**Background**

Inspection, survey and fire crews need to look closely at masts, roofs and ground that they cannot reach safely. They want a compact quadcopter with a stabilised camera that one person can carry and launch. It is sold through specialist dealers, who train the crews and handle repairs. An aircraft out of service stops a crew's work, so damaged parts must be replaceable. We plan 20,000 a year.

**Goals**

- Hover for 0.72 h with its camera, on 760 W or less.
- Carry 0.93 kg at the camera mount and 27 N of payload in all.
- Give thrust of twice the weight at full load.
- Deliver zoom, wide and thermal pictures, and measure distance to 1,000 m.
- Turn the view all round, and from straight down to 25° above level.
- Detect obstacles on all four sides, above and below.
- Hold its heading beside steel structures.
- Let the crew renew the batteries without restarting the electronics, and change the camera, both by hand.

**Constraints**

- At most 8 kg ready to fly with its camera.
- Packs down by hand, propellers on, to 700 × 500 × 500 mm.
- IP45, in air up to 40 °C.
- Landings at three times its weight, shared by both sides of the undercarriage.
- Batteries must pass UN 38.3 and suit the crews' 46.2 V field chargers.
- Service connection by USB-C; pictures stored on microSD.

The maker has assembly, electronics and flight-test lines. Its suppliers cover composites, forgings, sheet metal, machining, rubber, extrusions, castings, springs, plastics, optics and surface finishing.

---

**What hovering for 0.72 h costs**

I start with energy, because it sets the rotors and the rotors set everything else. At 760 W, 0.72 h takes 547 Wh. Twelve lithium polymer cells in series give the 46.2 V that the chargers want. At 5,935 mAh a stack holds 274 Wh, so two stacks give 548 Wh.

My mass budget is 7.13 kg with the camera, or 17.5 N per rotor. A 533 mm propeller sweeps 0.223 m², so the ideal hover power is 17.5^1.5 / √(2 × 1.225 × 0.223) = 99 W. I assume 55% from battery to air and 40 W for electronics, which makes 4 × 99 / 0.55 + 40 = 760 W. Propellers of 381 mm would make a smaller aircraft, but they need about 1,050 W and empty the cells in 31 minutes. The large ones stay.

With a 2.7 kg payload in place of the 0.83 kg camera, the aircraft weighs 9.0 kg. Each rotor then carries 22 N in hover and 44 N at twice the weight. With a blade efficiency of 0.65, those need about 0.6 and 1.2 N·m. The direct-drive motor is rated at 0.8 N·m and peaks at 1.6. I count on only 23 and 45 N from it, which leaves room for a poorer blade.

**Where the rotors and antennas go**

The front and rear rotors on one side stand 586 mm apart, which leaves at least 53 mm between their discs. I hang the motors under the arm tips. Motors on top would keep the blades farther from the ground, but the arms would then lie in the wash and the antennas would have no clear place. Hung below, the blades pass just under 200 mm above the ground at their lowest, and the tops of the pods are free.

A compass misleads beside steel, so heading comes from two satellite antennas. On the body they could stand at most about 220 mm apart, fore and aft, where a 10 mm position error turns the heading by 2.6°. On the rear tips they are about 660 mm apart and the same error is 0.9°. The front tips carry slim radio masts.

**Arms that fold past each other**

A front arm is 315 mm from hinge to rotor, so 44 N makes 13.9 N·m at the hinge. The 22 × 1.2 mm carbon tube sees 44 × 267 / 387 = 30 MPa where it leaves its fitting. An over-centre catch beside the hinge, on a 31 mm lever, would carry 450 N in one spot and wear loose. Instead a nylon sleeve slides 11 mm over the closed joint, and a quarter turn on two cams draws it onto a 5° cone. Another 30° of turn takes up 0.26 mm of wear on the diameter. The cams' lead angle is about 11°, near what friction alone can hold, so a ball detent secures the sleeve.

The 4 mm hinge pin sits 13 mm off the arm's axis, which leaves the middle to the cables. The pins lean 20°, opposite ways front and rear. Folding through 110°, the front tips sink about 100 mm and the rear tips rise about as much, so the arms cross without touching.

**Body and batteries**

One large pack would need a reserve cell to keep the electronics alive during a change. Two packs on one bus do that themselves, and their flanks form the sides of the body. They slide in from the rear on either side of a spine, behind one quarter-turn latch with a safety catch. Each has its own switch, monitor and 40 A fuse, with foam all round its cells in a flame-retardant PC-ABS case.

The frame is a ribbed tray in PA6-GF30 with 2.4 mm walls, and two cross ribs tie the front arm stubs together. The covers are 2 mm PC-ABS on foam seals. At 20,000 a year moulds and dies pay. As a rule moulded walls get 1° of draft and cast ones 1.5°; faces where steel shuts on steel get 3° and 5°. Hinge parts, motor housings, leg sockets and gimbal links are die-cast A380, machined only at bores, turned seats and threads.

Six stereo pairs and six infrared rangers look in the six directions. Each pair is pegged to its own aluminium bar, so a flexing cover cannot spoil its calibration.

**Legs**

Three times 9.0 kg is 265 N, or 132 N a side. The struts splay 25°, so the skid lies 98 mm outboard of the socket's mouth. That bends the 20 × 1 mm strut with 13 N·m: 13,000 / 263 = 49 MPa. The same load pulls the sockets' lower bolts outward, so two 6 mm rods join them across the frame. The nylon wall need not hold that pull alone.

The camera mount takes only 0.93 kg of the 27 N, so the other 18 N hangs here. The rods' outer screws also hold four steel straps, 7.2 × 1.5 mm, whose lower holes stand 4 mm under the belly, 44 mm apart lengthwise and 135 mm across. A load is screwed or slung to them. A landing at three times the weight puts 54 N on the four, or 13.5 N each: 13.5 / 5.7 = 2.4 MPa beside a hole. Centred on the straps, a load can be about 65 mm long before it meets the gimbal's sweep.

**Keeping the camera still**

Geared servos hold still with less power, but 0.1° of play moves the picture 1.7 m at 1,000 m. I use three direct-drive motors, in the order yaw, roll, pitch, built as one common cartridge with 0.06 N·m rated torque and two 10 × 15 × 4 mm bearings.

- Pitch: the 0.53 kg camera has about 0.0008 kg·m² of inertia, so it gets 75 rad/s².
- Roll: 0.67 kg taken at 50 mm radius gets 35 rad/s².
- Yaw: 0.79 kg taken at 70 mm gets 15 rad/s², and reaches 90°/s in about 0.1 s.

The roll bearings are worst loaded. The weight hangs at most 91 mm ahead of the front one and they stand 9 mm apart, which makes up to 73 N, or 220 N in a hard landing. Such a bearing takes roughly 400 N at rest. Pitch has a bronze bush on its far side.

Four silicone dampers of 1.9 N/mm carry about 0.97 kg, which swings at 14 Hz. The rotors turn at about 52 Hz in hover. Nylon pins catch the camera if a damper tears. Below them, a ring turned by 45° holds three unevenly spaced lugs, so a camera fits one way only.

**Wires, assembly and service**

Each arm carries antenna coax through the hinge, and two AWG18 supply wires and a signal pair to a drive board in the tip. The camera's eight wires pass a slip ring at yaw and hollow shafts at roll and pitch.

Motors and arms are built on the bench. The frame takes hinge roots, leg sockets, bulkhead, spine and the power, radio and core boards, then the top tray with the flight board. Then the arms are pinned on and wired, and the covers closed, the belly's after the leg rods and load straps. Damped mount, legs, camera, propellers, packs and latch follow. An arm, a leg or the camera can therefore be replaced without replacing the body. A broken hinge root can't: it is glued into the frame, and that joint must be made releasable.

Bought parts include tubes, bearings, motor windings and magnets, cells, optical modules, antennas, connectors and fasteners.

**Check against the brief**

- Hover 0.72 h at 760 W: missed, at 0.61 h. The sum for 0.72 h just closes, but it runs the cells empty with no landing reserve. The flight controller therefore lands the aircraft by itself once 15% of the charge, 82 Wh, is left. That lasts over 4 minutes even at full load, and leaves 466 Wh for the hover. The full time with this reserve would take 644 Wh, which the model does not have. The 760 W also rests on the assumed 55%, which must be measured, and on 15 °C air: at 40 °C the same sum gives about 790 W and 0.59 h, which calls for a better blade or motor. Larger cells would need more than 760 W, so is 0.61 h acceptable?
- 0.93 kg at the mount: to be tested on the dampers.
- 27 N in all: met in layout, with 9.1 N at the camera mount and 18 N on the load straps. The straps weigh 7 g, and the thrust sum leaves about 0.1 kg for them; whatever fixes a load to them counts as payload. A load there hides the camera's view aft and part of the ground from the belly's cameras, so detection below must be tested with one aboard.
- Twice the weight in thrust: to be tested; 4 × 45 = 180 N against 177 N. At peak torque the drives could draw 88 A, or 44 A through each 40 A fuse. One blown fuse would overload the other and drop the aircraft, so the flight controller holds each pack to its fuse's 40 A, even when the other has dropped out; hover at full load takes about 1,055 W, or 23 A. The thrust test must pass with both packs at that limit.
- Pictures and distance: met by the chosen modules; the rangefinder is rated to 1,200 m.
- View: met in travel, with 320° of yaw each way and pitch from straight down to 42° up. The leg struts cross the picture when it looks aft, and the front propellers do when it looks up to the side; the buyer must say whether crews can work with that.
- Obstacles and heading: to be tested.
- Batteries and camera by hand: met in layout; the live change is to be tested. A full pack would surge into a spent one, so how the pack switches prevent that must be worked out first. The latch frees both packs at once, so the crew must draw only one.
- 8 kg: met on the budget, at 7.13 kg.
- Packed size: met, at about 620 × 430 × 450 mm. The folded blades set the width.
- 40 °C: to be tested. IP45: missed as drawn, and to be tested once the motors are changed. The motors are open and drained, and the gimbal relies on narrow gaps. As drawn, the motors miss the 4, which keeps out a 1 mm wire: their 8 mm bell holes and 2.5 mm drains need a mesh with openings under 1 mm, and the 1 mm gap between rotor and base must be narrowed.
- Landing at three times the weight: to be tested.
- UN 38.3: to be tested. 46.2 V: met by twelve cells of 3.85 V, but whether the chargers fit the packs' blade sockets is a question for the buyer. USB-C: met by the socket on top. microSD: the slot is drawn, but the camera board has no reader yet, and one must be added.

The nylon frame is the soft link. The tube bends under 1 mm at 44 N, but I estimate that a front motor lifts about 7 mm. That keeps the frame light but isn't settled: damp or hot nylon gives more, so the lift and its effect on the control must be worked out, and the frame stiffened if need be. Four rotors also leave no spare, so I put no fuses in the arm feeds: a blown one would bring the aircraft down. A failed motor would too: at full load two of the other three would have to lift up to 44 N each all the way down, and I count on 23 N for that long. The manual and the dealers' training must therefore keep everyone out from under the aircraft. The fall itself stays open: a parachute isn't in the model, and one must be worked out before release, with the extra thrust that its weight needs.

The early landing and the current limit are settings of the flight controller. No aircraft is released without them, because it could fall.

design.py (build123d, millimetres) builds the pieces and their assembly, and ends with product, the parts list, where each made piece names the folder of its shop programs. Its other words: bodies: what moves as one, the first standing still; joins: how the copies of a body hold; joints: a tree, each at 0 in the pose drawn; stops: copies that meet at the end of a range; followers: pushed along until they touch; springs: their two ends; order: each copy with the way it comes from, and how far; show: about six seconds of the product at work; limbs: a latch, tab or flap that bends as part of its piece; carries: the load of its use; yearly: how many are made in a year; spec: the ratings, loads, sizes and flows of such a product; drives: what moves each axis; tools: tool points with their payload; balances: it walks, flies, swims or balances; harnesses: wires and cables with their ends, holds and runs, cut to length. Part 1 of 5:

FILE: design.py
"""Folding enterprise quadcopter with two batteries and a three-axis gimbal camera. The nose points to -x."""
import math
from functools import cache

from build123d import *


# Moulding and casting
DRAFT, CAST_DRAFT = 1.0, 1.5
SHUT_DRAFT, CAST_SHUT_DRAFT = 3, 5  # where steel shuts on steel
WALL, FRAME_WALL, CAST_WALL = 2.0, 2.4, 1.5
COVE, FRAME_COVE = WALL / 2, FRAME_WALL / 2  # inside corners between moulded walls
PILOT, SMALL_PILOT = 2.3, 1.75  # for 2.9 and 2.2 thread-forming screws
BORE_FIT, SHAFT_FIT = 0.04, 0.004  # bearings: outer rings in retaining compound, inner rings on k5
GLUE_GAP = 0.1
FOAM_T, SEAM_GAP = 1, 0.7  # sealing strip, free and squeezed
MESH_T, SEAL_WASHER_T = 0.3, 0.5
PITCH = {2: 0.4, 3: 0.5, 4: 0.7}  # ISO metric coarse
PLUNGER_D, PLUNGER_L, PLUNGER_HOLE, BALL_D, BALL_STROKE, BALL_SINK = 4, 5, 4.1, 3, 0.8, 0.65  # detents of the arm and leg locks
PRELOAD_GAP, PRELOAD_FREE = 1, 1.4  # wave washers of the bearings

# Body
BELLY_Z, FRAME_Z, WAIST_Z, ARM_Z, DECK_Z, TRAY_Z, BROW_Z, TOP_Z = 250, 258, 267, 273, 288, 380, 405, 415
NOSE_X, CHEEK_X, SEAM_X, BULKHEAD_X, TAIL_X = -134, -96, -74, -45, 122
NOSE_Y, SIDE_Y, CORNER_R = 31, 64, 6
STUB, STUB_BLEND, TAIL_LEDGE = [(0, 15.5), (-46, 18)], 8, (2, 44)  # the stubs: station, half width
BAY_Z, CEILING_Z = (DECK_Z + TRAY_Z) / 2, DECK_Z - FRAME_WALL
HALF_PLAN = [(TAIL_X, 34), (104, SIDE_Y), (CHEEK_X, SIDE_Y), (NOSE_X, NOSE_Y)]
BELLY_SCREWS, BELLY_SEAT_Z = [(x, y) for x in (-15, 32, 79) for y in (-52.5, 52.5)], 274
TOP_SCREWS, TOP_SEAT_Z = [(x, y) for x in (-40, 24, 88) for y in (-45, 45)], 394
SPINE_X = BULKHEAD_X + 0.8  # leaves room for the stub of the gate on the spine's front edge
SPINE_SCREWS = [(x, 0) for x in (-28, 48, 104)]
BULKHEAD_SCREWS = [(BULKHEAD_X - 3.5, y) for y in (-40, 40)]
NOSE_SCREWS, NOSE_SEAT_X = [(y, 332) for y in (-43, 43)], -100
CLIP_POSTS, CLIP_Z, CLIP_EYE, LOOM_D = [(x, side * y) for x, y in ((-79, 39), (82, 44)) for side in (-1, 1)], 275.5, (6.5, -3.2), 5.6
CROSS_RIBS_X, CROSS_RIB_T, RIB_WINDOW, RIB_WINDOW_Y = (-122, -100), 3, (4.5, 18), 38  # tie the walls of the front stubs together
RIB_CORES = [(-123.6, y) for y in (-41.2, 41.2)]
BELLY_RIM_Z, NOSE_RIM_X, NOSE_RIM_Z = FRAME_Z - SEAM_GAP, SEAM_X - SEAM_GAP, DECK_Z + SEAM_GAP
TOP_LIP_Z, TOP_LIP_INSET = 402.2, 3.8
GRILLE_X, LOUVRE_Y, LOUVRES_Z, VENT = -68, 44, (-28, -22, -16, 12, 18, 24), (-86, 376)
CABLE_PORT, PORT_D, PORT_FACE, SPRUE = (-54, -42), 10, 3.5, (-52, 0, DECK_Z + 3)

# Sensors and lamps
EYE_D, RANGER_D, RANGER_PITCH, PILOT_EYE_D, LAMP_D = 8, 7, 10, 16, 14
EYE_HOLE, EYE_SPIGOT_D, EYE_PEG_D, EYE_PEG_R, STEREO_BAR = 8.4, 6, 1.5, 4.6, (10, 3)
FRONT_EYES, FRONT_EYE_X = [(y, 390) for y in (-50, 50)], -127
PILOT_EYE, FRONT_RANGER = (11, 389), (-17, 392)
SENSOR_Z, SIDE_EYES_X, SIDE_RANGER_X, REAR_EYES_Y = 394, (-64, 54), -8, (-50, 50)
REAR_EYE_X, EYE_BODY_D = 115, 11
BELLY_EYES, BELLY_RANGER, BELLY_LAMPS = [(93, y) for y in (-41, 41)], (103, 0), [(78, y) for y in (-27, 0, 27)]
TOP_EYES, TOP_RANGER, TOP_LAMPS = [(-78, y) for y in (-36, 36)], (-78, 0), [(x, 0) for x in (-20, 30)]
BUTTON, BUTTON_D, SERVICE_PORT, USB_C_MOUTH = (92, -18), 12, (92, 18), (2.6, 8.4)

# Boards in the body
BOARD, THIN_BOARD = 1.6, 1.0
LOWER_BOARDS_Z = 279
POWER_SIZE, POWER_HOLES = (76, 84), [(x, y) for x in (-12, 12) for y in (-37, 37)]
RADIO_X, RADIO_SIZE, RADIO_HOLES = 84, (64, 52), [(x, y) for x in (-28, 28) for y in (-22, 22)]
CORE_X, CORE_SIZE, CORE_HOLES = -80, (70, 78), [(x, y) for x in (-30, 30) for y in (-27, 27)]
FLIGHT_X, FLIGHT_Z, FLIGHT_SIZE, FLIGHT_HOLES = 22, 388, (116, 50), [(x, y) for x in (-53, 53) for y in (-20, 20)]
IMU_SPOT, IMU_SIZE, IMU_PAD = (-57, 22), 22, 3
CHIP_SIZE, CHIP_H, SINK_FOOT, SINK_SIZE, SINK_H, FAN_SIZE, FAN_H = 17, 1.6, 2.4, 36, 14, 30, 7
FAN_SCREWS, SINK_SCREWS = [(-12, -12), (12, 12)], [(-12, 12), (12, -12)]

# Batteries: y from the inner face, z from mid-height
PACK_Y, PACK_FRONT, PACK_REAR, PACK_W, PACK_H, PACK_LID_H = 7.3, -42, 120, 61.5, 87, 91.6
CONTACT_Y, CONTACT_SIZE, CONTACT_SCREW_Z, RAIL_H = 14, (10, 26), 18, 2.3
CONTACT_FLOAT, CONTACT_SPIGOT_D = 0.6, 4.4  # the plugs follow the packs, whose weight lies on the deck
CELLS_X, CELLS_Y, CELL_T, CELL_COUNT = (-16, 113), (3.5, 56.5), 6.1, 12
BMS_X, BMS_Y, BMS_SIZE = -29.4, 25, (44, 80)
BMS_HOLES, HOLDER_X = [(0, 18), (0, -35)], -17.5
CELL_PAD, CELL_BED, CELL_LINER = (62, 42, 6.5), (120, 62, 4), (28, 62, 2)  # foam all round the cells, squeezed by a quarter or more
CELL_PADS, BLADE_PADS, THICK_PITCH = (-14, 28), (BMS_Y - CONTACT_Y, 6), 7.2
LATCH_X, LATCH_L, LATCH_W, LATCH_POST_D, LATCH_POST_L = 120.3, 30, 54, 5, 4.6
LATCH_PEG_R, CATCH_L, CATCH_T, CATCH_H, CATCH_BEND = 5, 28, 1.6, 2, 5

# Arms: rotor x, rotor y, sweep, hinge to rotor, lean of the hinge pin
FRONT_ARM, REAR_ARM = (-292, 363, 30, 315, -20), (292, 315, 34, 282, 20)
ARM_D, ARM_BORE, CANT, FOLD = 22, 19.6, 3, 110
BARREL_D, HINGE_BORE, ROOT_L, SHANK_D, SHANK_BORE, SHANK_L = 31, 18, 12, 24, 14, 22
PIN_D, PIN_L, PIN_OFFSET, KNUCKLE_D, KNUCKLE_W = 4, 24, 13, 11, 12
TONGUE_L, TONGUE_R, TONGUE_EDGE = 17, 11.8, -4
ROOT_SCREW_Z, EAR_Z = -22, 254.2
FITTING_L, FITTING_R, SHOULDER_Z, TUBE_START = 48, 13.3, TONGUE_L + 0.5, 21
DISC_T, DISC_FREE, DISCS_FITTED = 0.6, 0.85, 1.35  # two disc springs press with 470 N: about 0.7 N m of friction against the arm's 0.47
# The sleeve slides over the joint, and a quarter turn of its cams under two pins drives its cone home; 30 degrees more or less take up 0.26 on the diameter.
LOCK_TRAVEL, LOCK_TURN, LOCK_RESERVE, LOCK_LEAD, LOCK_TAPER = 11, 90, 30, 18, 5
LOCK_PIN_D, LOCK_PIN_L, LOCK_PIN_R, LOCK_PIN_Z, CAM_Z = 3, 6, 15.3, 30, (21, 35)
CLICK_Z, CLICK_STEP, STOP_RING_BORE, STOP_RING_D = 13, 15, 25.4, 31
SLEEVE_D, SLEEVE_Z, SLEEVE_RIBS = 37, (7, 49), 12

# Arm tips: x outward, z from the tube's axis
POD_D, NECK_X, NECK_W, TUBE_END, BUNG_L = 67, -48, 28, -12, 5
SEAT_PEG_X, SEAT_PEG_D, DRAINS = -31, 4, [(0, y) for y in (-27.5, 27.5)]
SHOULDER_TOP, SKIRT_TOP, SKIRT_Z, BASE_Z, BELL_Z = -13, -21, -31, -35, -52
CLAMP_SCREWS, CLAMP_LUG_H = [(x, y) for x in (-41, -22) for y in (-15, 15)], 7
BASE_SCREWS, BASE_POST_Z, BASE_SCREW_Z = [(x, y) for x in (-12, 12) for y in (-25, 25)], -26, -16
DRIVE_Z, DRIVE_D, DRIVE_W, DRIVE_HOLES = -28.5, 58, 40, [(-21, -13), (21, 13)]
PHASE_X, PHASE_PITCH, SUPPLY_X, XT30_PITCH = -17, 4.8, 10, 5
STATOR_D, STATOR_BORE, STATOR_Z, SLOTS, POLES, AIR_GAP, IRON_BORE = 60, 21, (-47, -38), 24, 28, 0.3, 64
SHAFT_D, BELL_BORE, BEARING_D, BEARING_W, SHAFT_Z = 8, 7.98, 16, 5, (-56, -33.5)  # 688 bearings
BASE_FLOOR_Z, BEARINGS_Z, ABUTMENT_D, SHAFT_COLLAR_D, SHAFT_COLLAR_Z, SHAFT_WASHER_T = -33, (-47, -38), 13.4, 10, -48, 1.2
TOWER = [(0, -14, 33, 14), (14, -9, 32.7, 13.5), (23, 4, 32.4, 12.6), (38, 7, 32, 11.5)]  # z, inner x, outer x, half width
TOWER_Z, SPIGOT_Z, MAST_Z, MAST_X = 38, 42, 87, 19.5
CAP_D, CAP_TOP_D, CAP_Z, CAP_SCREWS = 49, 40, 72, [(MAST_X, y) for y in (-25.5, 25.5)]
LENS_W, LENS_Z, LENS_X = 13, (-10, 20), 29.6
AERIAL_SIZE, AERIAL_Y = (9, 1, 42), 4.5

# Propellers
PROP_D, PROP_PITCH, PIVOT_R, POST_D, HUB_PILOT = 533, 254, 19, 8, 13
HUB_Z, HUB_T, HUB_SCREWS = -53.5, 3, [(0, y) for y in (-11.5, 11.5)]
PIVOTS = [(PIVOT_R, 0), (-PIVOT_R, 0)]
BLADE_STOP_D, BLADE_FOLD = 9, {"Blade CW": [-110, 109], "Blade CCW": [-109, 110]}
BLADE_ROOT_D, BLADE_ROOT_T, SHIM, STRAP_T, STRAP_W = 19, 5.5, 0.5, 1.5, 16
BLADE_Z = HUB_Z - HUB_T - SHIM - BLADE_ROOT_T / 2
STRAP_Z = BLADE_Z - BLADE_ROOT_T / 2 - SHIM
# radius, chord, thickness, share of the helix angle, sweep
BLADE = [(24, 14, 5, 0, 0), (35, 18, 5, 0.08, 0), (50, 31, 4.7, 0.42, 0), (70, 46, 4.4, 0.76, 0), (95, 53, 4.1, 0.95, 0), (130, 49, 3.6, 1, 0),
         (170, 41, 3, 1, 0), (210, 32, 2.3, 1, 0.5), (240, 24, 1.8, 1, 1.5), (258, 17, 1.5, 1, 3), (PROP_D / 2, 9, 1.2, 1, 5.5)]

# Legs: stations are measured up the strut from the skid
LEG_X, SKID_Y, SKID_Z, SKID_L, SPLAY, LEG_D, LEG_BORE = -2, 192, 13, 320, 25, 20, 18
STRUT, SOCKET_MOUTH, SOCKET_DOME, SOCKET_D = (13, 268), 233, 288, 29
STRUT_FIT, SOCKET_CORE, LEG_CLICK_Z, LEG_CLICK_ANGLE = 0.05, 277, 5.5, 135
BAYONET_D, LUG_D, LUG_H, LEG_LOCK_D, LEG_LOCK_Z, COLLAR_T, CUSHION_GAP, CUSHION_T = 25.2, 28.4, 3.5, 33, (-6, 9), 2, 1.8, 2.5
TEE_L, TEE_H, FOOT_L = 50, 42, 26
TIE_BOLTS, NUT_BOLTS = ([(x, z) for x in (-22, 22)] for z in (263.5, 278))
LEG_BOLTS, LEG_FLANGE_Y = TIE_BOLTS + NUT_BOLTS, 67.5
TIE_D, TIE_L = 6, 123
LOAD_STRAP_W, LOAD_STRAP_T, LOAD_STRAP_PITCH, LOAD_STRAP_Y = 7.2, 1.5, 17.5, LEG_FLANGE_Y + 0.01  # clear of the flange's draft

# Damped mount
YAW_X, DAMPERS = -137, [(x, y) for x in (-198, -84) for y in (-42, 42)]
SPIDER_T, BRACKET_Z, PLATE_Z, DAMPER_NECK = 3, 242, 227, 8
BRACKET_BAR, PLATE_BAR = (4.8, 7.4), (4.8, 5)  # width, depth
DAMPER_HALF = (BRACKET_Z - PLATE_Z - SPIDER_T) / 2
DAMPER_D, DAMPER_WALL, DAMPER_LIP_D, DAMPER_LIP_T = 16, 2, 13, 2
DAMPER_TIP, TETHER_D, TETHER_HEAD, TETHER_SLACK = DAMPER_HALF + SPIDER_T + DAMPER_LIP_T + 0.8, 3, 11, 3.7
BRACKET_SCREWS, TAB_SCREWS, TAB_T = [(-102, y) for y in (-14, 14)], [(y, 277) for y in (-15, 15)], 3.5
COUPLING_Z, RING_D, RING_TOP, HEAD_D, PLATE_HUB_D = 217, 54, 224, 44, 48
# The head's three lugs are unevenly spaced, so it enters the socket one way only; an eighth of a turn brings the ring's lips under them.
HEAD_LUGS, HEAD_LUG_ARC, HEAD_LUG_R, LEDGE_Z, RING_TURN = (0, 110, 250), 40, 24, 214, 45
SOCKET_TOP, RUNNER_T, PEG_ARC, COUPLING_SEAL, COUPLING_SEAL_GAP = 220, 1.5, (22, 30), (26, 33, 2), 1.4
BOLT_X, BOLT_Z, BOLT_W, BOLT_TRAVEL, BOLT_SPRING_D, BOLT_SPRING_L, BOLT_WIRE = (18, 25.7), (221.8, 226.8), 6, 2, 3.6, 7.5, 0.4
SOCKET_SCREW_R = 18.5

# Gimbal: x rearward and z upward from the pitch axis
PITCH_Z, YAW_OFFSET, YAW_POSE = 97, 16, -14
ROLL_Y = 6  # the roll axis passes through the centre of gravity, beside the camera's middle
YAW_FACE, ROLL_FACE, PITCH_FACE = 89, 86, 44
CAN_D, CAN_L, YOKE_H, YAW_ARM_W = 38, 28, 20, 26
YOKE_SCREWS, YAW_ARM_SCREWS, HALF_SEAT = [(25, 55), (74.2, 26), (74.2, -24), (21, -53.5)], [(41, 79), (99, 25)], 5
HALF_BOSS_D, HALF_COUNTERBORE = 6.4, 4.5  # DIN 974 for M2 cap screws
CAMERA_L, CAMERA_H, HOOD_R = 106, 78, 9.5
CAMERA_SCREWS, CAMERA_FLANGE = [(y, z) for y in (-38.5, 38.5) for z in (-33.5, 33.5)], 4
ZOOM, THERMAL, LASER, WIDE = (18, -11, 40), (-22, -11, 32), (27, 22, 16), (6, 22, 10)  # y, z, window
RECEIVER, RECEIVER_SIZE = (-21, 21), (24, 18)
CHASSIS_X, CHASSIS_T, CHASSIS_SCREWS = 28, 1.5, [(y, z) for y in (-20, 20) for z in (-33, 33)]
MODULE_FEET = [(-9, 0), (9, 0)]
MODULE_SCREWS = [(y + step, z) for y, z in (ZOOM[:2], THERMAL[:2], RECEIVER) for step, _ in MODULE_FEET]
CAMERA_BOARD_X, CAMERA_BOARD_SIZE, CAMERA_BOARD_HOLES = 44, (76, 52), [(-29, 4), (29, -20)]
CARD_X, CARD_Y, CARD_Z, CARD_MOUTH = 41.6, 42.6, 10, (4.5, 14)  # microSD
COVER_STUD_Y, COVER_STUD_D = -17, 2.5  # tethers of the rubber covers
TRIM_SIZE, TRIM_WEIGHTS = (19, 23, 3), [(y, z) for y in (-16, 4) for z in (-6, 18)]

# Gimbal cartridge: z from the output face
HUB_NECK_D, HUB_NECK_L, HUB_COLLAR_D, HUB_COLLAR_L, HUB_FLANGE_D, HUB_BORE, HUB_END, KEY_R = 18, 4, 22, 1.2, 30.5, 7.8, 18.3, 12.2
AXIS_SHAFT_D, AXIS_BEARING_D, AXIS_BEARING_W, AXIS_BEARING_Z, AXIS_BEARING_SPAN = 10, 15, 4, 3, 9  # 6700 bearings
CIRCLIP_Z, CIRCLIP_BORE, CIRCLIP_T = AXIS_BEARING_Z + AXIS_BEARING_SPAN + AXIS_BEARING_W, 9.5, 0.8  # snap ring SW10
HOUSING_D, HOUSING_TUBE_D, HOUSING_FRONT, WEB_Z, MAGNET_BORE = 34, 17.5, 2.5, (10, 11.5), 27.5
AXIS_BOARD_Z, AXIS_BOARD_D, AXIS_BOARD_HOLES, LOOM_SLOT = 21.5, 33, [(0, y) for y in (-13.3, 13.3)], (3.6, 9)
STATOR_PINS = [(-11.5, y) for y in (-2.54, 0, 2.54)]
STOP_FRONT, STOP_GAP, STOP_LUG_R, STOP_LUG_Z = 0.7, (-42.5, 150), (15.6, 16.85), (-0.1, 2.2)  # a lug on the driven link runs in a gap in the housing's skirt
ROLL_RANGE, PITCH_RANGE = (-90, 60), (-132.5, 42.5)
SLIP_RING_Z, SLIP_RING_WAYS, SLIP_RING_PITCH = (3, 17), 8, 0.8

CUT, KEEP = Mode.SUBTRACT, Mode.INTERSECT
CENTRE = [(0, 0)]
ALONG_X, ALONG_Y = Plane.YZ, Plane.XZ  # sketches in (y, z) rise to +x; sketches in (x, z) rise to -y


# ---------------------------------------------------------------- Sketches and features

def rect(w, h, x=0, y=0):
    return span(x - w / 2, x + w / 2, y - h / 2, y + h / 2)


def span(x0, x1, y0, y1):
    return [(x0, y0), (x1, y0), (x1, y1), (x0, y1)]


def both_sides(half):
    """An outline from its half on +y."""
    return half + [(x, -y) for x, y in reversed(half)]


def octagon(w, h, corner, x=0):
    return both_sides([(x + w / 2, h / 2 - corner), (x + w / 2 - corner, h / 2), (x - w / 2 + corner, h / 2), (x - w / 2, h / 2 - corner)])


def bar(a, b, width):
    a, b = Vector(a), Vector(b)
    side = (b - a).normalized().cross(Vector(0, 0, width / 2))
    return [(p.X, p.Y) for p in (a + side, b + side, b - side, a - side)]


def polar(r, count, start=0):
    return [(r * math.cos(a), r * math.sin(a)) for a in (math.radians(start + 360 * k / count) for k in range(count))]


def outline(points, r=0, inset=0):
    """The face inside the points, set in by inset, its corners rounded to r."""
    points = [Vector(p) for p in points]
    if sum(a.cross(b).Z for a, b in zip(points, points[1:] + points[:1])) < 0:
        points.reverse()
    corners = []
    for before, p, after in zip(points[-1:] + points, points, points[1:] + points[:1]):
        u, v = (p - before).normalized(), (after - p).normalized()
        turn = math.atan2(u.cross(v).Z, u.dot(v))
        p += Vector(0, 0, 1).cross(u + v) * (inset / (1 + u.dot(v)))
        radius = max(r - inset * math.copysign(1, turn), 0.4) if r else 0
        reach = radius * math.tan(abs(turn) / 2)
        corners.append((p - u * reach, p + (v - u).normalized() * radius * (1 / math.cos(turn / 2) - 1), p + v * reach))
    edges = []
    for corner, following in zip(corners, corners[1:] + corners[:1]):
        edges += [Edge.make_three_point_arc(*corner)] if r else []
        edges.append(Edge.make_line(corner[2], following[0]))
    return Face(Wire(edges))


def lean(height, draft):
    return abs(height) * math.tan(math.radians(draft))


def tiers(points, levels, r=0, at=Plane.XY, mode=Mode.ADD):
    """Loft of one outline through levels of (height, inset)."""
    return loft([at.offset(z) * outline(points, r, inset) for z, inset in levels], ruled=True, mode=mode)


def pad(points, z0, z1, r=0, draft=DRAFT, at=Plane.XY, mode=Mode.ADD):
    """Drafted extrusion, full size at z0."""
    return tiers(points, [(z0, 0), (z1, lean(z1 - z0, draft))], r, at, mode)


def pocket(points, levels, r, cove, at=Plane.XY):
    """Cuts a hollow from its mouth to its floor, each a level of (height, inset), with a cove round the floor."""
    with BuildPart(mode=Mode.PRIVATE) as core:
        tiers(points, levels, r, at)
        fillet(core.edges().group_by(Axis(at.origin, at.z_dir * (levels[1][0] - levels[0][0])))[-1], cove)
    add(core.part, mode=CUT)


def slab(points, z0, z1, r=0, at=Plane.XY, mode=Mode.ADD):
    """Straight extrusion."""
    return extrude(at.offset(z0) * outline(points, r), z1 - z0, dir=at.z_dir, mode=mode)


def turned(profile, spots=CENTRE, at=Plane.XY, mode=Mode.ADD):
    """A profile of (radius, height) revolved at each spot."""
    solid = Solid.revolve(Plane.XZ * Face(Wire.make_polygon(profile)), 360, Axis.Z)
    add([at.location * Pos(x, y) * solid for x, y in spots], mode=mode)


def posts(d, z0, z1, spots=CENTRE, draft=DRAFT, at=Plane.XY, mode=Mode.ADD):
    """Drafted round bosses, d across at z0."""
    turned([(0, z0), (d / 2, z0), (d / 2 - lean(z1 - z0, draft), z1), (0, z1)], spots, at, mode)


def rods(d, z0, z1, spots=CENTRE, at=Plane.XY):
    posts(d, z0, z1, spots, 0, at)


def holes(d, z0, z1, spots=CENTRE, draft=0, at=Plane.XY):
    posts(d, z0, z1, spots, draft, at, CUT)


def wells(face, seat, spots, at=Plane.XY):
    """Sunk screw seats from a cover's outer face to the boss that they bear on."""
    way = math.copysign(1, seat - face)
    posts(10, face + way, seat, spots, at=at)
    holes(6.8, face, seat - way * WALL, spots, DRAFT, at)
    holes(3.2, face, seat, spots, at=at)


def pillars(back, tip, spots, at=Plane.XY):
    """Tall screw bosses, cored from the back of their wall."""
    way = math.copysign(1, tip - back)
    posts(6.4, tip, back + way, spots, -DRAFT, at)
    holes(3.4, tip - way * 10, back, spots, -DRAFT, at)
    holes(PILOT, back, tip, spots, at=at)


def bosses(root, tip, spots, d=6.2, pilot=PILOT, at=Plane.XY):
    way = math.copysign(1, tip - root)
    posts(d, root - way * 0.5, tip, spots, at=at)
    holes(pilot, root, tip, spots, at=at)


def gate_land(edge, out, width, z0, z1):  # a flat on a round rim, where the gate is cut off
    slab(bar(Vector(edge) + Vector(out) * 0.05, Vector(edge) - Vector(out), width), z0, z1)


def sector(r0, r1, z0, z1, start, angle, at=Plane.XY, mode=CUT):
    """Cuts or adds part of a ring."""
    add(at.location * Solid.revolve(Plane.XZ.rotated((0, 0, start)) * outline(span(r0, r1, z0, z1)), angle, Axis.Z), mode=mode)


def spoke(r, angle):
    return polar(r, 1, angle)[0]


def gore(r, start, angle):
    """The triangle between two spokes."""
    return [(0, 0), spoke(r, start), spoke(r, start + angle)]


def drill(at, along, d, depth, **more):
    return {"at": list(at), "along": list(along), "d": d, "depth": depth, **more}


def tap(at, along, size, length):
    return drill(at, along, size - PITCH[size], length + 3 * PITCH[size], tap=size, tap_depth=length)


def drilled(table):
    """Cuts a table of drilled, reamed and tapped holes."""
    for hole in table:
        at, r, depth = Plane(hole["at"], z_dir=hole["along"]), hole.get("ream", hole["d"]) / 2, hole["depth"]
        turned([(0, -0.5), (r, -0.5), (r, depth), (0, depth + 0.6 * r)], at=at, mode=CUT)
        if "tap" in hole:
            holes(hole["tap"], -0.5, hole["tap_depth"], at=at)


def ranger_eyes(x, y, upright=False):
    return [(x, y + step) if upright else (x + step, y) for step in (-RANGER_PITCH / 2, RANGER_PITCH / 2)]


def arm_planes(arm, side):
    """The hinge (z along the arm, x toward the pin) and the tip (x along the arm, z up the rotor's axis)."""
    x, y, sweep, length, pin_lean = arm
    aft, up = math.copysign(1, x), Vector(0, 0, 1)
    sin, cos = math.sin(math.radians(sweep)), math.cos(math.radians(sweep))
    out, fold, tip = Vector(aft * sin, side * cos), Vector(-aft * cos, side * sin), Vector(x, side * y, ARM_Z)
    return Plane(tip - out * length, fold + up * lean(1, pin_lean), out), Plane(tip, out, up + fold * lean(1, CANT))


def root_screw(hinge):
    """Where the upright screws cross a hinge root's shank."""
    return tuple(hinge.from_local_coords((0, 0, ROOT_SCREW_Z)))[:2]


PLAN = both_sides(HALF_PLAN)
ARMS = {"front left": (FRONT_ARM, -1), "front right": (FRONT_ARM, 1), "rear left": (REAR_ARM, -1), "rear right": (REAR_ARM, 1)}
HINGES = [arm_planes(*arm)[0] for arm in ARMS.values()]
STRUT_PLANE = Plane(Pos(0, SKID_Y, SKID_Z) * Rot(SPLAY, 0, 0))


# ---------------------------------------------------------------- Body

def battery_rail(side):
    inner = PACK_Y + WALL + 0.3
    return span(PACK_FRONT + 2, PACK_REAR - 4, side * inner, side * (inner + 1.6))


def stub_plane(hinge):
    """At the mouth of an arm's socket: z outward, x up."""
    return Plane(hinge.origin - hinge.z_dir * ROOT_L, (0, 0, 1), hinge.z_dir)


def stub_section(half):
    top, waist = DECK_Z - ARM_Z, WAIST_Z - ARM_Z
    return outline(both_sides([(top, half - 7.5), (7.5, half - 0.4), (waist, half), (-top, half - 1.2)]))


def stub_blend(stub, levels):
    """Rounds a stub into the nose or tail, through levels of (height, inset)."""
    flank = math.copysign(1, stub.y_dir.X * stub.origin.X)
    mouth, root = (Vector(*tuple(stub.from_local_coords((0, flank * half, z)))[:2]) for z, half in STUB)
    edge, corner = next((edge, hit) for edge in outline(PLAN).edges() for hit in edge.find_intersection_points(Edge.make_line(mouth, root)))
    out, wall = (mouth - corner).normalized(), edge % 0.5 * math.copysign(1, (edge % 0.5).dot(stub.y_dir) * flank)
    half, middle = math.acos(out.dot(wall)) / 2, (out + wall).normalized()
    centre, r = corner + middle * (STUB_BLEND / math.cos(half)), STUB_BLEND * math.tan(half)
    first = corner + (out if out.cross(wall).Z < 0 else wall) * STUB_BLEND - centre
    profile = [*[(r + inset, z) for z, inset in levels], (r + levels[-1][1], levels[0][0])]
    add(Plane(centre, first, (0, 0, 1)).location * Solid.revolve(Plane.XZ * outline(profile), 180 - 2 * math.degrees(half), Axis.Z))


FRAME_HOLES = [
    *[drill(stub.origin, -stub.z_dir, SHANK_D, 30) for stub in map(stub_plane, HINGES)],
    *[drill((LEG_X + x, side * SIDE_Y, z), (0, -side, 0), 3.4, 5) for x, z in LEG_BOLTS for side in (-1, 1)],
    *[drill((NOSE_X, y, z), (1, 0, 0), PILOT, 10) for y, z in TAB_SCREWS]]


RIB_WINDOWS = [rect(*RIB_WINDOW, CROSS_RIBS_X[1], side * RIB_WINDOW_Y) for side in (-1, 1)]


@cache
def make_frame(moulded=False):
    with BuildPart() as frame:
        tiers(PLAN, [(FRAME_Z, 0.2), (WAIST_Z, 0), (DECK_Z, 0.4)], CORNER_R)
        pad(rect(2 * TAIL_LEDGE[0], TAIL_LEDGE[1], TAIL_X), WAIST_Z, DECK_Z, 1.5)
        for stub in map(stub_plane, HINGES):
            loft([stub.offset(z) * stub_section(half) for z, half in STUB], ruled=True)
            stub_blend(stub, [(FRAME_Z, 1.3), (WAIST_Z, 0.1), (ARM_Z + 7, 0.5), (ARM_Z + 10, 4)])
            slab([(WAIST_Z - ARM_Z, 0), (16, -0.25), (16, 1), (-16, 1), (-16, -0.12)], -17, 17, at=Plane(stub.location * ALONG_Y.location), mode=CUT)
        pocket(PLAN, [(FRAME_Z, FRAME_WALL), (CEILING_Z, FRAME_WALL + 0.4)], CORNER_R, FRAME_COVE)
        for stub in map(stub_plane, HINGES):
            for z0, z1 in ((-4, -16.5), (-20.5, -48)):  # cored from below between two bored webs
                loft([Plane(stub.origin + (0, 0, z), stub.z_dir, (0, 0, 1)) * outline(span(z0 - inset, z1 + inset, -half, half))
                      for z, half, inset in ((FRAME_Z - ARM_Z, 11.7, 0), (6, 11.4, 0.3), (11.6, 5.5, 0.4))], ruled=True, mode=CUT)
        with BuildPart() as ribs:
            tip, root = CROSS_RIB_T / 2, CROSS_RIB_T / 2 + lean(CEILING_Z - FRAME_Z, 0.5)
            for x in CROSS_RIBS_X:
                section = both_sides([(FRAME_Z, tip), (CEILING_Z, root), (CEILING_Z, root + 2), (CEILING_Z + 0.5, root + 2)])
                slab([(x + across, z) for z, across in section], -SIDE_Y, SIDE_Y, at=ALONG_Y)
                fillet(ribs.edges().filter_by(Axis.Y).filter_by_position(Axis.X, x - root - 1, x + root + 1).group_by(Axis.Z)[-1], FRAME_COVE)
            tiers(PLAN, [(FRAME_Z, 0.6), (DECK_Z, 0.2)], CORNER_R, mode=KEEP)
        holes(3.8, FRAME_Z, ARM_Z + 8, RIB_CORES, 0.5)
        for window in RIB_WINDOWS:  # for the arms' harnesses, cored through the deck
            pad(window, WAIST_Z, DECK_Z, draft=-SHUT_DRAFT, mode=CUT)
        holes(3.4, DECK_Z - 4, DECK_Z, map(root_screw, HINGES))
        holes(3.2, CEILING_Z, DECK_Z, SPINE_SCREWS + BULKHEAD_SCREWS)
        for side in (-1, 1):  # battery rails
            pad(battery_rail(side), DECK_Z, DECK_Z + RAIL_H)
            pad(span(-18, 92, side * 52, side * 54), DECK_Z, DECK_Z + 3)
        slab(span(-92, -56, -27, 27), CEILING_Z, DECK_Z, 5, mode=CUT)  # way for cables and air
        bosses(CEILING_Z, BELLY_SEAT_Z, BELLY_SCREWS)
        bosses(CEILING_Z, LOWER_BOARDS_Z, POWER_HOLES + [(RADIO_X + x, y) for x, y in RADIO_HOLES], 5, SMALL_PILOT)
        pillars(DECK_Z, BELLY_Z + WALL, BRACKET_SCREWS)
        for y, z in TAB_SCREWS:  # ribs for the gimbal bracket's screws
            pad(rect(7, 5.6, NOSE_X + 4.8, y), CEILING_Z + 0.5, z - 3.5, 1)
        posts(4.6, DECK_Z, SPRUE[2], [SPRUE[:2]])  # foot of the sprue
        bosses(CEILING_Z, CLIP_Z, CLIP_POSTS, 5, SMALL_PILOT)
        if not moulded:
            drilled(FRAME_HOLES)
    return frame.part


@cache
def make_belly_cover():
    floor, ears = BELLY_Z + WALL, [Plane(stub.origin - (0, 0, ARM_Z), stub.z_dir, (0, 0, 1)) for stub in map(stub_plane, HINGES)]
    with BuildPart() as cover:
        tiers(PLAN, [(BELLY_RIM_Z, 0.2), (BELLY_RIM_Z - 0.8, 0.3), (BELLY_Z, 8)], CORNER_R + 3)
        for ear in ears:  # under the arm stubs
            tiers(both_sides([(0, 14.2), (-52, 17)]), [(BELLY_RIM_Z, 0), (BELLY_RIM_Z - 0.6, 0.2), (EAR_Z, 4.5)], 1, ear)
        pocket(PLAN, [(BELLY_RIM_Z, 2.4), (floor, 8.8)], CORNER_R + 4.5, COVE)
        for ear in ears:
            pocket(both_sides([(0, 14.2), (-58, 17)]), [(BELLY_RIM_Z, 3.2), (EAR_Z + WALL, 5.2)], CORNER_R, COVE, ear)
        posts(7.5, EAR_Z + 1, ARM_Z - SHANK_D / 2 + 0.15, map(root_screw, HINGES))
        holes(3.4, EAR_Z, ARM_Z, map(root_screw, HINGES))
        holes(3.2, BELLY_Z, floor, BRACKET_SCREWS)
        wells(BELLY_Z, BELLY_SEAT_Z, BELLY_SCREWS)
        posts(LAMP_D + 6, BELLY_Z, BELLY_Z - 1.2, BELLY_LAMPS[1:2], 30)
        for x, y in BELLY_LAMPS[::2]:  # six-sided bezels of the landing lights
            pad([(x + u, y + v) for u, v in polar(LAMP_D / 2 + 4, 6, 90)], BELLY_Z, BELLY_Z - 1.2, 2, 30)
        posts(EYE_D + 6, BELLY_Z, BELLY_Z - 1.2, BELLY_EYES, 30)
        holes(LAMP_D + 0.1, BELLY_Z - 2, floor, BELLY_LAMPS)
        holes(EYE_HOLE, BELLY_Z - 2, floor, BELLY_EYES)
        holes(RANGER_D + 0.1, BELLY_Z, floor, ranger_eyes(*BELLY_RANGER, True))
        posts(6, BELLY_Z, BELLY_Z - 1.2, draft=30)  # foot of the sprue
        holes(PORT_D + 0.1, BELLY_Z, floor, [CABLE_PORT])
        holes(3, BELLY_Z, floor, [(GRILLE_X + x, y) for x, y in CENTRE + polar(5.5, 6) + polar(11, 12)])  # air grille
        for side in (-1, 1):
            for y in (16, 22):  # accessory grooves
                slab(rect(52, 2.4, 10, side * y), BELLY_Z, BELLY_Z + 0.7, mode=CUT)
            slab(rect(14, 26, 53, side * 27), BELLY_Z, BELLY_Z + 0.6, 2, mode=CUT)  # rating plate recesses
        slab(rect(18, 16, 53), BELLY_Z, BELLY_Z + 0.6, 2, mode=CUT)
    return cover.part


NOSE_VENT = rect(14, 3, *VENT)
NOSE_PLAN = both_sides([(SEAM_X + 12, SIDE_Y), (CHEEK_X, SIDE_Y - 0.7), (NOSE_X + 0.4, NOSE_Y)])


@cache
def make_nose_cover():
    inside = NOSE_X + 0.4 + WALL
    with BuildPart() as nose:
        slab(NOSE_PLAN, NOSE_RIM_Z, BROW_Z, CORNER_R)
        posts(16.5, CHEEK_X, FRONT_EYE_X, FRONT_EYES, at=ALONG_X)
        fillet(nose.edges().filter_by(GeomType.ELLIPSE), COVE)
        posts(30, inside, NOSE_X - 3, [PILOT_EYE], 15, ALONG_X)
        pad(rect(15, 24, *FRONT_RANGER), inside, NOSE_X - 2, 7, 8, ALONG_X)
        extrude(Plane.XY.offset(DECK_Z) * outline(NOSE_PLAN, CORNER_R, WALL), BROW_Z - DECK_Z, mode=CUT)
        slab(span(NOSE_RIM_X, 0, -70, 70), DECK_Z, BROW_Z, mode=CUT)
        with BuildPart():
            posts(9.4, NOSE_SEAT_X, NOSE_X, NOSE_SCREWS, -DRAFT, ALONG_X)
            extrude(Plane.XY.offset(DECK_Z) * outline(NOSE_PLAN, CORNER_R, WALL / 2), BROW_Z - DECK_Z, mode=KEEP)
        fillet(nose.edges(Select.LAST).filter_by(GeomType.ELLIPSE).filter_by_position(Axis.Z, DECK_Z, TRAY_Z), COVE)
        holes(6, NOSE_SEAT_X - WALL, NOSE_X, NOSE_SCREWS, -DRAFT, ALONG_X)
        with BuildPart(mode=CUT):  # drain grooves under the screw wells
            for y, z in NOSE_SCREWS:
                pad(bar((y, z), (y + math.copysign(4, y), z - 11), 4), CHEEK_X, NOSE_X, 1.5, -DRAFT, ALONG_X)
            extrude(Plane.XY.offset(DECK_Z) * outline(NOSE_PLAN, CORNER_R, 0.7), BROW_Z - DECK_Z, mode=CUT)
        holes(3.2, NOSE_X, NOSE_SEAT_X, NOSE_SCREWS, at=ALONG_X)
        holes(EYE_BODY_D + 0.4, FRONT_EYE_X + WALL, CHEEK_X, FRONT_EYES, -DRAFT, ALONG_X)
        holes(EYE_HOLE, NOSE_X, CHEEK_X, FRONT_EYES, at=ALONG_X)
        turned([(0, inside), (PILOT_EYE_D / 2 + 0.05, inside), (PILOT_EYE_D / 2 + 0.05, NOSE_X), (11, NOSE_X - 3), (0, NOSE_X - 3)], [PILOT_EYE], ALONG_X, CUT)
        holes(RANGER_D + 0.1, NOSE_X - 3, inside, ranger_eyes(*FRONT_RANGER, True), at=ALONG_X)
        slab(NOSE_VENT, -70, 70, 1, ALONG_Y, CUT)
    return nose.part


CONTACTS = [(side * (PACK_Y + CONTACT_Y), BAY_Z) for side in (-1, 1)]
CONTACT_SCREWS = [(y, z + way * CONTACT_SCREW_Z) for y, z in CONTACTS for way in (-1, 1)]
CONTACT_X = BULKHEAD_X - 7
CONTACT_SEAT_X = CONTACT_X - WALL - 0.1


@cache
def make_bulkhead():
    front = BULKHEAD_X - FRAME_WALL
    with BuildPart() as bulkhead:
        slab(both_sides([(BULKHEAD_X, 53), (SEAM_X + 1.2, SIDE_Y - 0.43), (SEAM_X, SIDE_Y - 0.4), (SEAM_X, SIDE_Y - 2.7), (front, 51.3)]), DECK_Z, TRAY_Z)
        for x, y in BULKHEAD_SCREWS:
            for z0, z1 in ((DECK_Z, DECK_Z + 10), (TRAY_Z - 10, TRAY_Z)):
                slab([(BULKHEAD_X - 1, y - 3.2), (BULKHEAD_X - 1, y + 3.2), (x - 2, y + 3), (x - 3, y + 1.5), (x - 3, y - 1.5), (x - 2, y - 3)], z0, z1)
        holes(PILOT, DECK_Z, DECK_Z + 8.5, BULKHEAD_SCREWS)
        holes(PILOT, TRAY_Z, TRAY_Z - 8.5, BULKHEAD_SCREWS)
        pillars(BULKHEAD_X, NOSE_SEAT_X, NOSE_SCREWS, ALONG_X)
        pillars(BULKHEAD_X, CORE_X, [(y, BAY_Z + z) for y, z in CORE_HOLES], ALONG_X)
        posts(7, front + 1, CONTACT_X, CONTACT_SCREWS, at=ALONG_X)
        rods(CONTACT_SPIGOT_D, CONTACT_X, CONTACT_SEAT_X, CONTACT_SCREWS, ALONG_X)
        holes(SMALL_PILOT, CONTACT_SEAT_X, front, CONTACT_SCREWS, at=ALONG_X)
        for contact in CONTACTS:
            slab(rect(*(size + 2 * CONTACT_FLOAT for size in CONTACT_SIZE), *contact), front, BULKHEAD_X, 1, ALONG_X, CUT)
        for y in (-LOUVRE_Y, LOUVRE_Y):  # air louvres behind the scoops
            for z in LOUVRES_Z:
                slab(rect(11, 3, y, BAY_Z + z), front, BULKHEAD_X, 1, ALONG_X, CUT)
    return bulkhead.part


@cache
def make_spine():
    plate, half = span(SPINE_X, LATCH_X, DECK_Z, TRAY_Z), PACK_Y - 0.3
    with BuildPart() as spine:
        slab(plate, -half, half, at=ALONG_Y)
        for way in (-1, 1):
            for x0, x1 in ((SPINE_X + FRAME_WALL, 8), (10, 68), (70, LATCH_X - 2.4)):
                pocket(span(x0, x1, DECK_Z + 2.4, TRAY_Z - 2.4), [(way * half, 0), (way * FRAME_WALL / 2, 0.2)], 2, FRAME_COVE, ALONG_Y)
        for face, way in ((DECK_Z, 1), (TRAY_Z, -1)):
            turned([(0, face), (3.1, face), (3.1, face + way * 9), (0, face + way * 11)], SPINE_SCREWS)
            holes(PILOT, face, face + way * 8.5, SPINE_SCREWS)
        tip = LATCH_X + LATCH_POST_L
        turned([(0, LATCH_X - 9), (LATCH_POST_D / 2, LATCH_X - 7), (LATCH_POST_D / 2, tip), (0, tip)], [(0, BAY_Z)], ALONG_X)
        holes(SMALL_PILOT, tip, tip - 10, [(0, BAY_Z)], at=ALONG_X)
        posts(1.9, LATCH_X, LATCH_X + 1.4, [(0, BAY_Z + LATCH_PEG_R)], at=ALONG_X)
        holes(36, -2, 2, [(x, BAY_Z) for x in (-17, 39, 89)], at=ALONG_Y)
        leaf = Plane(ALONG_Y.location * Pos(LATCH_X, BAY_Z - PACK_Y))  # the safety catch stands against the latch's square foot until it is pressed in
        tiers([(-1, 0.5), (CATCH_H, 0.5), (0.7 * CATCH_H, -9), (-1, -12)], [(-half, 0.07), (0, 0), (half, 0.07)], at=leaf)
        tiers([(-CATCH_T, -CATCH_L), (-CATCH_T - 1, -CATCH_L - 1), (-5, -CATCH_L - 1), (-5, 1.2), (3, 1.2), (3, 0), (-CATCH_T, 0)], [(-half, -0.07), (0, 0), (half, -0.07)], at=leaf, mode=CUT)
    return spine.part


SIDE_EYES, SIDE_RANGER = [(x, SENSOR_Z) for x in SIDE_EYES_X], (SIDE_RANGER_X, SENSOR_Z)
REAR_EYES, REAR_RANGER = [(y, SENSOR_Z) for y in REAR_EYES_Y], (0, SENSOR_Z)


@cache
def make_top_tray():
    floor = TRAY_Z + WALL
    with BuildPart() as tray:
        tiers(PLAN, [(BROW_Z, 0.3), (TRAY_Z, 0.8)], CORNER_R)
        for way in (-1, 1):
            posts(17, way * (SIDE_Y - 1), way * (SIDE_Y + 1.5), SIDE_EYES, 30, ALONG_Y)
            holes(EYE_HOLE, way * (SIDE_Y - 4), way * (SIDE_Y + 2), SIDE_EYES, at=ALONG_Y)
        posts(16, HALF_PLAN[1][0], REAR_EYE_X, REAR_EYES, at=ALONG_X)
        holes(EYE_BODY_D + GLUE_GAP, HALF_PLAN[1][0], TAIL_X, REAR_EYES, at=ALONG_X)
        for at, face, ranger in ((ALONG_Y, SIDE_Y, SIDE_RANGER), (ALONG_Y, -SIDE_Y, SIDE_RANGER), (ALONG_X, TAIL_X, REAR_RANGER)):
            way = math.copysign(1, face)
            pad(rect(25, 15, *ranger), face - way, face + way * 0.6, 7, 30, at)
            holes(RANGER_D + 0.1, face - way * 4, face + way * 2, ranger_eyes(*ranger), at=at)
        pocket(PLAN, [(BROW_Z, 0.3 + WALL), (floor, 0.8 + WALL)], CORNER_R, COVE)
        slab(span(NOSE_X, SEAM_X, -70, 70), TRAY_Z, BROW_Z, mode=CUT)
        for side in (-1, 1):  # battery rails
            pad(battery_rail(side), TRAY_Z, TRAY_Z - RAIL_H)
        bosses(floor, TOP_SEAT_Z, TOP_SCREWS)
        bosses(floor, FLIGHT_Z, [(FLIGHT_X + x, y) for x, y in FLIGHT_HOLES], 5, SMALL_PILOT)
        holes(3.2, TRAY_Z, floor, SPINE_SCREWS + BULKHEAD_SCREWS)
    return tray.part


@cache
def make_top_cover():
    ceiling = TOP_Z - WALL
    with BuildPart() as cover:
        tiers(PLAN, [(BROW_Z, 0.3), (BROW_Z + 2.5, 0.4), (TOP_Z - 3, 5), (TOP_Z, 11)], CORNER_R + 2)
        tiers(PLAN, [(BROW_Z, 2.3), (BROW_Z + 1.7, 2.5), (ceiling - 2.6, 6.2), (ceiling, 11.5)], CORNER_R + 2, mode=CUT)
        with BuildPart():  # lip that carries the seal
            tiers(PLAN, [(TOP_LIP_Z, TOP_LIP_INSET + 0.05), (ceiling - 3.2, TOP_LIP_INSET - 0.1)], CORNER_R)
            tiers(PLAN, [(TOP_LIP_Z, TOP_LIP_INSET + 1.1), (ceiling - 3.2, TOP_LIP_INSET + 1.25)], CORNER_R, mode=CUT)
        wells(TOP_Z, TOP_SEAT_Z, TOP_SCREWS)
        posts(LAMP_D + 6, TOP_Z, TOP_Z + 1.2, TOP_LAMPS, 30)
        posts(EYE_D + 6, TOP_Z, TOP_Z + 1.2, TOP_EYES, 30)
        for d, spots in ((LAMP_D, TOP_LAMPS), (RANGER_D, ranger_eyes(*TOP_RANGER, True)), (BUTTON_D, [BUTTON])):
            holes(d + 0.1, ceiling, TOP_Z + 2, spots)
        holes(EYE_HOLE, ceiling, TOP_Z + 2, TOP_EYES)
        slab(rect(6.1, 12.1, *SERVICE_PORT), ceiling, TOP_Z, 2, mode=CUT)
        holes(COVER_STUD_D, ceiling, TOP_Z, [(SERVICE_PORT[0], SERVICE_PORT[1] + COVER_STUD_Y)])
    return cover.part


def rubber_cover(flange, mouth, depth, wall):
    """A plug with a fin to pull it by, on a strap whose stud snaps through the wall."""
    r = COVER_STUD_D / 2
    with BuildPart() as cover:
        pad(rect(*flange), 0, 1.5, 3, 20)
        slab(rect(mouth[0] + 0.1, mouth[1] + 0.1), -depth, 0, 1.2)
        pad(rect(6, 2, 0, flange[1] / 2 - 2.5), 1, 5.5, 0.6, 4)
        slab(span(-2.5, 2.5, COVER_STUD_Y - 2.5, 0), 0, 0.8, 2)
        turned([(0, 0), (r, 0), (r, -wall), (r + 0.5, -wall), (r - 0.4, -wall - 1.5), (0, -wall - 1.5)], [(0, COVER_STUD_Y)])
    return cover.part


@cache
def make_port_cover():
    return rubber_cover((13, 18), USB_C_MOUTH, 3, WALL)


@cache
def make_card_cover():
    return rubber_cover((9, 18), CARD_MOUTH, 1.5, 1.35)


def stereo_holes(eyes, ranger=None):
    """Reamed seats for a pair's spigots and pegs, and a way for the lead of a ranger between them."""
    half, thick, down = math.dist(*eyes) / 2, STEREO_BAR[1], (0, 0, -1)
    seats = [drill((way * x, 0, thick), down, d - 0.1, thick + 2, ream=d) for way in (-1, 1) for x, d in ((half, EYE_SPIGOT_D), (half - EYE_PEG_R, EYE_PEG_D))]
    return half + 5, seats + ([drill((math.dist(eyes[0], ranger) - half, 0, thick), down, 6, thick + 2)] if ranger else [])


STEREO_BARS = {"front": stereo_holes(FRONT_EYES), "side": stereo_holes(SIDE_EYES, SIDE_RANGER), "rear": stereo_holes(REAR_EYES, REAR_RANGER),
               "top": stereo_holes(TOP_EYES, TOP_RANGER), "belly": stereo_holes(BELLY_EYES)}


@cache
def make_stereo_bar(face):
    """Holds two cameras in line; they are calibrated on it, and only bedded in soft sealant in their cover."""
    half, table = STEREO_BARS[face]
    with BuildPart() as beam:
        slab(rect(2 * half, STEREO_BAR[0]), 0, STEREO_BAR[1])
        drilled(table)
    return beam.part


SINK_HOLES = [*[tap((x, y, SINK_H), (0, 0, -1), 2, 6) for x, y in FAN_SCREWS], *[tap((x, y, 0), (0, 0, 1), 2, 5.5) for x, y in SINK_SCREWS]]

@cache
def make_heat_sink(cast=False):
    with BuildPart() as sink:
        pad(rect(SINK_SIZE, SINK_SIZE), SINK_FOOT, SINK_FOOT + 2.5, 3, 3)
        for y in (-6.6, -2.2, 2.2, 6.6):
            pad(rect(SINK_SIZE - 2, 1.8, 0, y), SINK_FOOT + 2, SINK_H - 1, draft=2)
        for y in (-15.4, -11, 11, 15.4):
            pad(rect(14, 1.8, 0, y), SINK_FOOT + 2, SINK_H - 1, draft=2)
        posts(5.4, SINK_FOOT, SINK_H, FAN_SCREWS + SINK_SCREWS, CAST_DRAFT)
        posts(4.6, SINK_FOOT, 0, SINK_SCREWS, 3)
        if not cast:
            drilled(SINK_HOLES)
    return sink.part


# ---------------------------------------------------------------- Batteries

def pack_rows(wall):
    """The case from its rim outward: y, and how far the front, rear and long edges are set in."""
    return [(WALL, 0, 0, 0), (45 - wall / 2, 0.8, 0.8, 0.6), (54 - wall / 2, 12.4, 1, 0.75), (PACK_W - wall, 22 - wall / 2, 7 - wall / 2, 7 - wall / 2)]


def pack_sections(wall, rows=None):
    return [ALONG_Y.offset(-y) * outline(span(PACK_FRONT + front, PACK_REAR - rear, edge - PACK_H / 2, PACK_H / 2 - edge), 5, wall) for y, front, rear, edge in rows or pack_rows(wall)]


def pack_cove(before, bend, after):
    """Three rows that round the inside of a bend in the case's wall."""
    start, end = ([a + (b - a) * COVE / abs(row[0] - bend[0]) for a, b in zip(bend, row)] for row in (before, after))
    return [start, [(a + 2 * b + c) / 4 for a, b, c in zip(start, bend, end)], end]


@cache
def make_battery_case():
    with BuildPart() as case:
        loft(pack_sections(0), ruled=True)
        with BuildPart(mode=CUT) as room:
            rows = pack_rows(WALL)
            first, second = pack_cove(*rows[:3]), pack_cove(*rows[1:])
            for stretch in ([rows[0], first[0]], first, [first[-1], second[0]], second, [second[-1], rows[-1]]):
                loft(pack_sections(WALL, stretch), ruled=len(stretch) == 2)
            fillet(room.edges().group_by(Axis.Y)[-1], COVE)
        with BuildPart():  # guides of the board and the cell holder
            for x in (BMS_X + 0.9, BMS_X - BOARD - 0.9, HOLDER_X - WALL - 1):
                for way in (-1, 1):
                    loft([ALONG_Y.offset(-y) * outline(span(x - half, x + half, way * z, way * PACK_H / 2)) for y, half, z in ((PACK_W, 1, 37.7), (22, 0.6, 38.5))], ruled=True)
            loft(pack_sections(WALL / 2), ruled=True, mode=KEEP)
        slab(rect(9, 25, CONTACT_Y), PACK_FRONT - 1, PACK_FRONT + 3, 1, ALONG_X, CUT)
        pad(rect(26, 52, 32), PACK_REAR, PACK_REAR - 1.1, 2, 10, ALONG_X, CUT)  # label recesses
        slab(rect(58, 13, 38, 19), -PACK_W, 0.3 - PACK_W, 5, ALONG_Y, CUT)
    return case.part


HOLDER_POSTS = [(BMS_Y - x, z) for x, z in BMS_HOLES]


@cache
def make_cell_holder():
    """The wall between the cells and the board, which it carries while the leads are soldered."""
    front, edge = HOLDER_X - WALL, span(CELLS_Y[0], CELLS_Y[1] - 4, -40, 40)
    with BuildPart() as holder:
        pad(edge, HOLDER_X, front, 2, 2, ALONG_X)
        for y in (6, 16, 50):
            pad(rect(1.4, 70, y), front, front - 5, at=ALONG_X)
        bosses(front, BMS_X, HOLDER_POSTS, 5.2, SMALL_PILOT, ALONG_X)
        pad(span(32.5, 46.5, -30, 32), HOLDER_X, front, 3, -2, ALONG_X, CUT)
    return holder.part


@cache
def make_battery_lid():  # its long edges run behind the rails
    with BuildPart() as lid:
        pad(span(PACK_FRONT, PACK_REAR, -PACK_LID_H / 2, PACK_LID_H / 2), -WALL, 0, 5, 2, ALONG_Y)
        rim = span(PACK_FRONT, PACK_REAR, -PACK_H / 2, PACK_H / 2)
        tiers(rim, [(-WALL, 2.1), (-WALL - 0.9, 2.2)], 5, ALONG_Y)
        tiers(rim, [(-WALL, 3.4), (-WALL - 0.9, 3.3)], 5, ALONG_Y, CUT)
    return lid.part


@cache
def make_battery_latch():
    """Along z from the face that bears on the packs."""
    with BuildPart() as latch:
        tiers(span(-LATCH_W / 2, LATCH_W / 2, 0, LATCH_L), [(-4, 0.15), (0, 0), (4, 0.15)], 3, ALONG_Y)
        for side in (-1, 1):
            tiers(span(side * 7.6, side * (LATCH_W / 2 - 3.4), 3.2, LATCH_L - 3.4), [(-4, -0.2), (0, 0), (4, -0.2)], 1.5, ALONG_Y, CUT)
            slab([(side * 1.5, 0), (side * 4.5, 0), (side * 4.5, 1.2)], -LATCH_W, LATCH_W, at=ALONG_X, mode=CUT)  # ramp that draws the packs home
        rods(2 * PACK_Y - 0.4, 0, LATCH_L)
        slab(span(0.2 - PACK_Y, PACK_Y - 0.2, 0.2 - PACK_Y, 0), 0, CATCH_H)  # square foot
        holes(10.4, LATCH_POST_L - 0.6, LATCH_L, draft=-0.6)
        sector(LATCH_PEG_R - 1.1, LATCH_PEG_R + 1.1, 0, 1.6, -11, 112)  # a quarter turn on the peg
        holes(LATCH_POST_D + 0.25, 0, LATCH_POST_L)
    return latch.part


# ---------------------------------------------------------------- Legs

FRAME_SIDE = [(40, 230), (SIDE_Y - 0.2, 230), (SIDE_Y - 0.2, FRAME_Z), (SIDE_Y, WAIST_Z), (SIDE_Y - 0.4, DECK_Z), (SIDE_Y - 0.4, 300), (40, 300)]
LUG_ROOMS, LUG_ROOM_ARC, LUG_ROOM_R = (-30, 150), 59, BAYONET_D / 2 - 0.15
LEG_CLICK = Rot(0, 0, LEG_CLICK_ANGLE) * Pos(BAYONET_D / 2, 0, LEG_CLICK_Z) * Rot(0, -90, 0)  # from the socket's mouth, z inward
LEG_DIMPLE = Plane(STRUT_PLANE.offset(SOCKET_MOUTH).location * LEG_CLICK)
LEG_SOCKET_HOLES = [
    *[drill((x, LEG_FLANGE_Y, z), (0, -1, 0), 3.4, 6) for x, z in LEG_BOLTS],
    drill(LEG_DIMPLE.origin, LEG_DIMPLE.z_dir, 2.5, 0.8),
    drill(STRUT_PLANE.offset(SOCKET_MOUTH).origin, STRUT_PLANE.z_dir, LEG_D - 0.25, STRUT[1] - SOCKET_MOUTH + 1, ream=LEG_D)]


@cache
def make_leg_socket(cast=False):
    mouth, r, nose, across = SOCKET_MOUTH, SOCKET_D / 2, BAYONET_D / 2, Plane(STRUT_PLANE.location * ALONG_Y.location)
    shoulder = mouth + LEG_LOCK_Z[1] + 0.5
    with BuildPart() as socket:
        rods(LUG_D, mouth, mouth + LUG_H, at=STRUT_PLANE)
        ramp = [(nose / 2, mouth), (nose / 2, mouth + LUG_H - 0.9), (nose / 5, mouth + LUG_H)]  # the lugs lead the ring's lips in
        slab(ramp + [(-y, z) for y, z in reversed(ramp)], -LUG_D, LUG_D, at=Plane(STRUT_PLANE.location * ALONG_X.location), mode=KEEP)
        turned([(0, mouth), (nose, mouth), (nose, shoulder), (r, shoulder + 1), (r, SOCKET_DOME), (0, SOCKET_DOME)], at=STRUT_PLANE)
        with Locations(STRUT_PLANE.offset(SOCKET_DOME).location):
            Sphere(r, arc_size1=0, align=(Align.CENTER, Align.CENTER, Align.MIN))
        tiers(span(SIDE_Y - 8, LEG_FLANGE_Y + 0.23, FRAME_Z + 1, DECK_Z - 3), [(-29, 2), (-25, 0.3), (0, 0), (25, 0.3), (29, 2)], at=ALONG_X)
        tiers(span(-18.6, 18.6, FRAME_Z + 1.5, DECK_Z - 3.5), [(0.5 - LEG_FLANGE_Y, 0), (-1.5 - LEG_FLANGE_Y, 2.2), (-5 - LEG_FLANGE_Y, 3.9), (-11 - LEG_FLANGE_Y, 7)], 10, ALONG_Y)  # fairing
        slab(FRAME_SIDE, -40, 40, at=ALONG_X, mode=CUT)
        loft([across.offset(y) * outline(span(-half, half, z0, z1), 3) for y, half, z0, z1 in ((16, 9.8, 278.4, 297.6), (-2, 9.2, 279, 297), (-7.5, 7, 279.2, 293), (-10.5, 3.5, 279.4, 289.5))],
             ruled=True, mode=CUT)
        holes(LEG_D - 0.6, mouth, STRUT[1], draft=0.6, at=STRUT_PLANE)
        holes(LEG_BORE, STRUT[1], SOCKET_CORE, draft=CAST_DRAFT, at=STRUT_PLANE)
        slab(rect(4.2, LUG_D), mouth, mouth + 2.7, at=STRUT_PLANE, mode=CUT)  # takes the ferrule's dogs
        if not cast:
            drilled(LEG_SOCKET_HOLES)
    return socket.part


TIE_HOLES = [tap((0, 0, way * TIE_L / 2), (0, 0, -way), 3, 7.5) for way in (-1, 1)]


@cache
def make_leg_tie():  # carries the splayed legs' pull across the frame
    with BuildPart() as tie:
        rods(TIE_D, -TIE_L / 2, TIE_L / 2)
        chamfer(tie.edges().filter_by(GeomType.CIRCLE), 0.3)
        drilled(TIE_HOLES)
    return tie.part


@cache
def make_leg_ferrule():  # z from the socket's mouth
    with BuildPart() as ferrule:
        turned([(0, -12), (11.25, -12), (11.4, -COLLAR_T), (BAYONET_D / 2, -COLLAR_T), (BAYONET_D / 2, 0), (0, 0)])
        slab(rect(4, BAYONET_D - 0.6), 0, 2.5)
        holes(LEG_D + 0.1, 2.5, -12, draft=-0.7)
    return ferrule.part
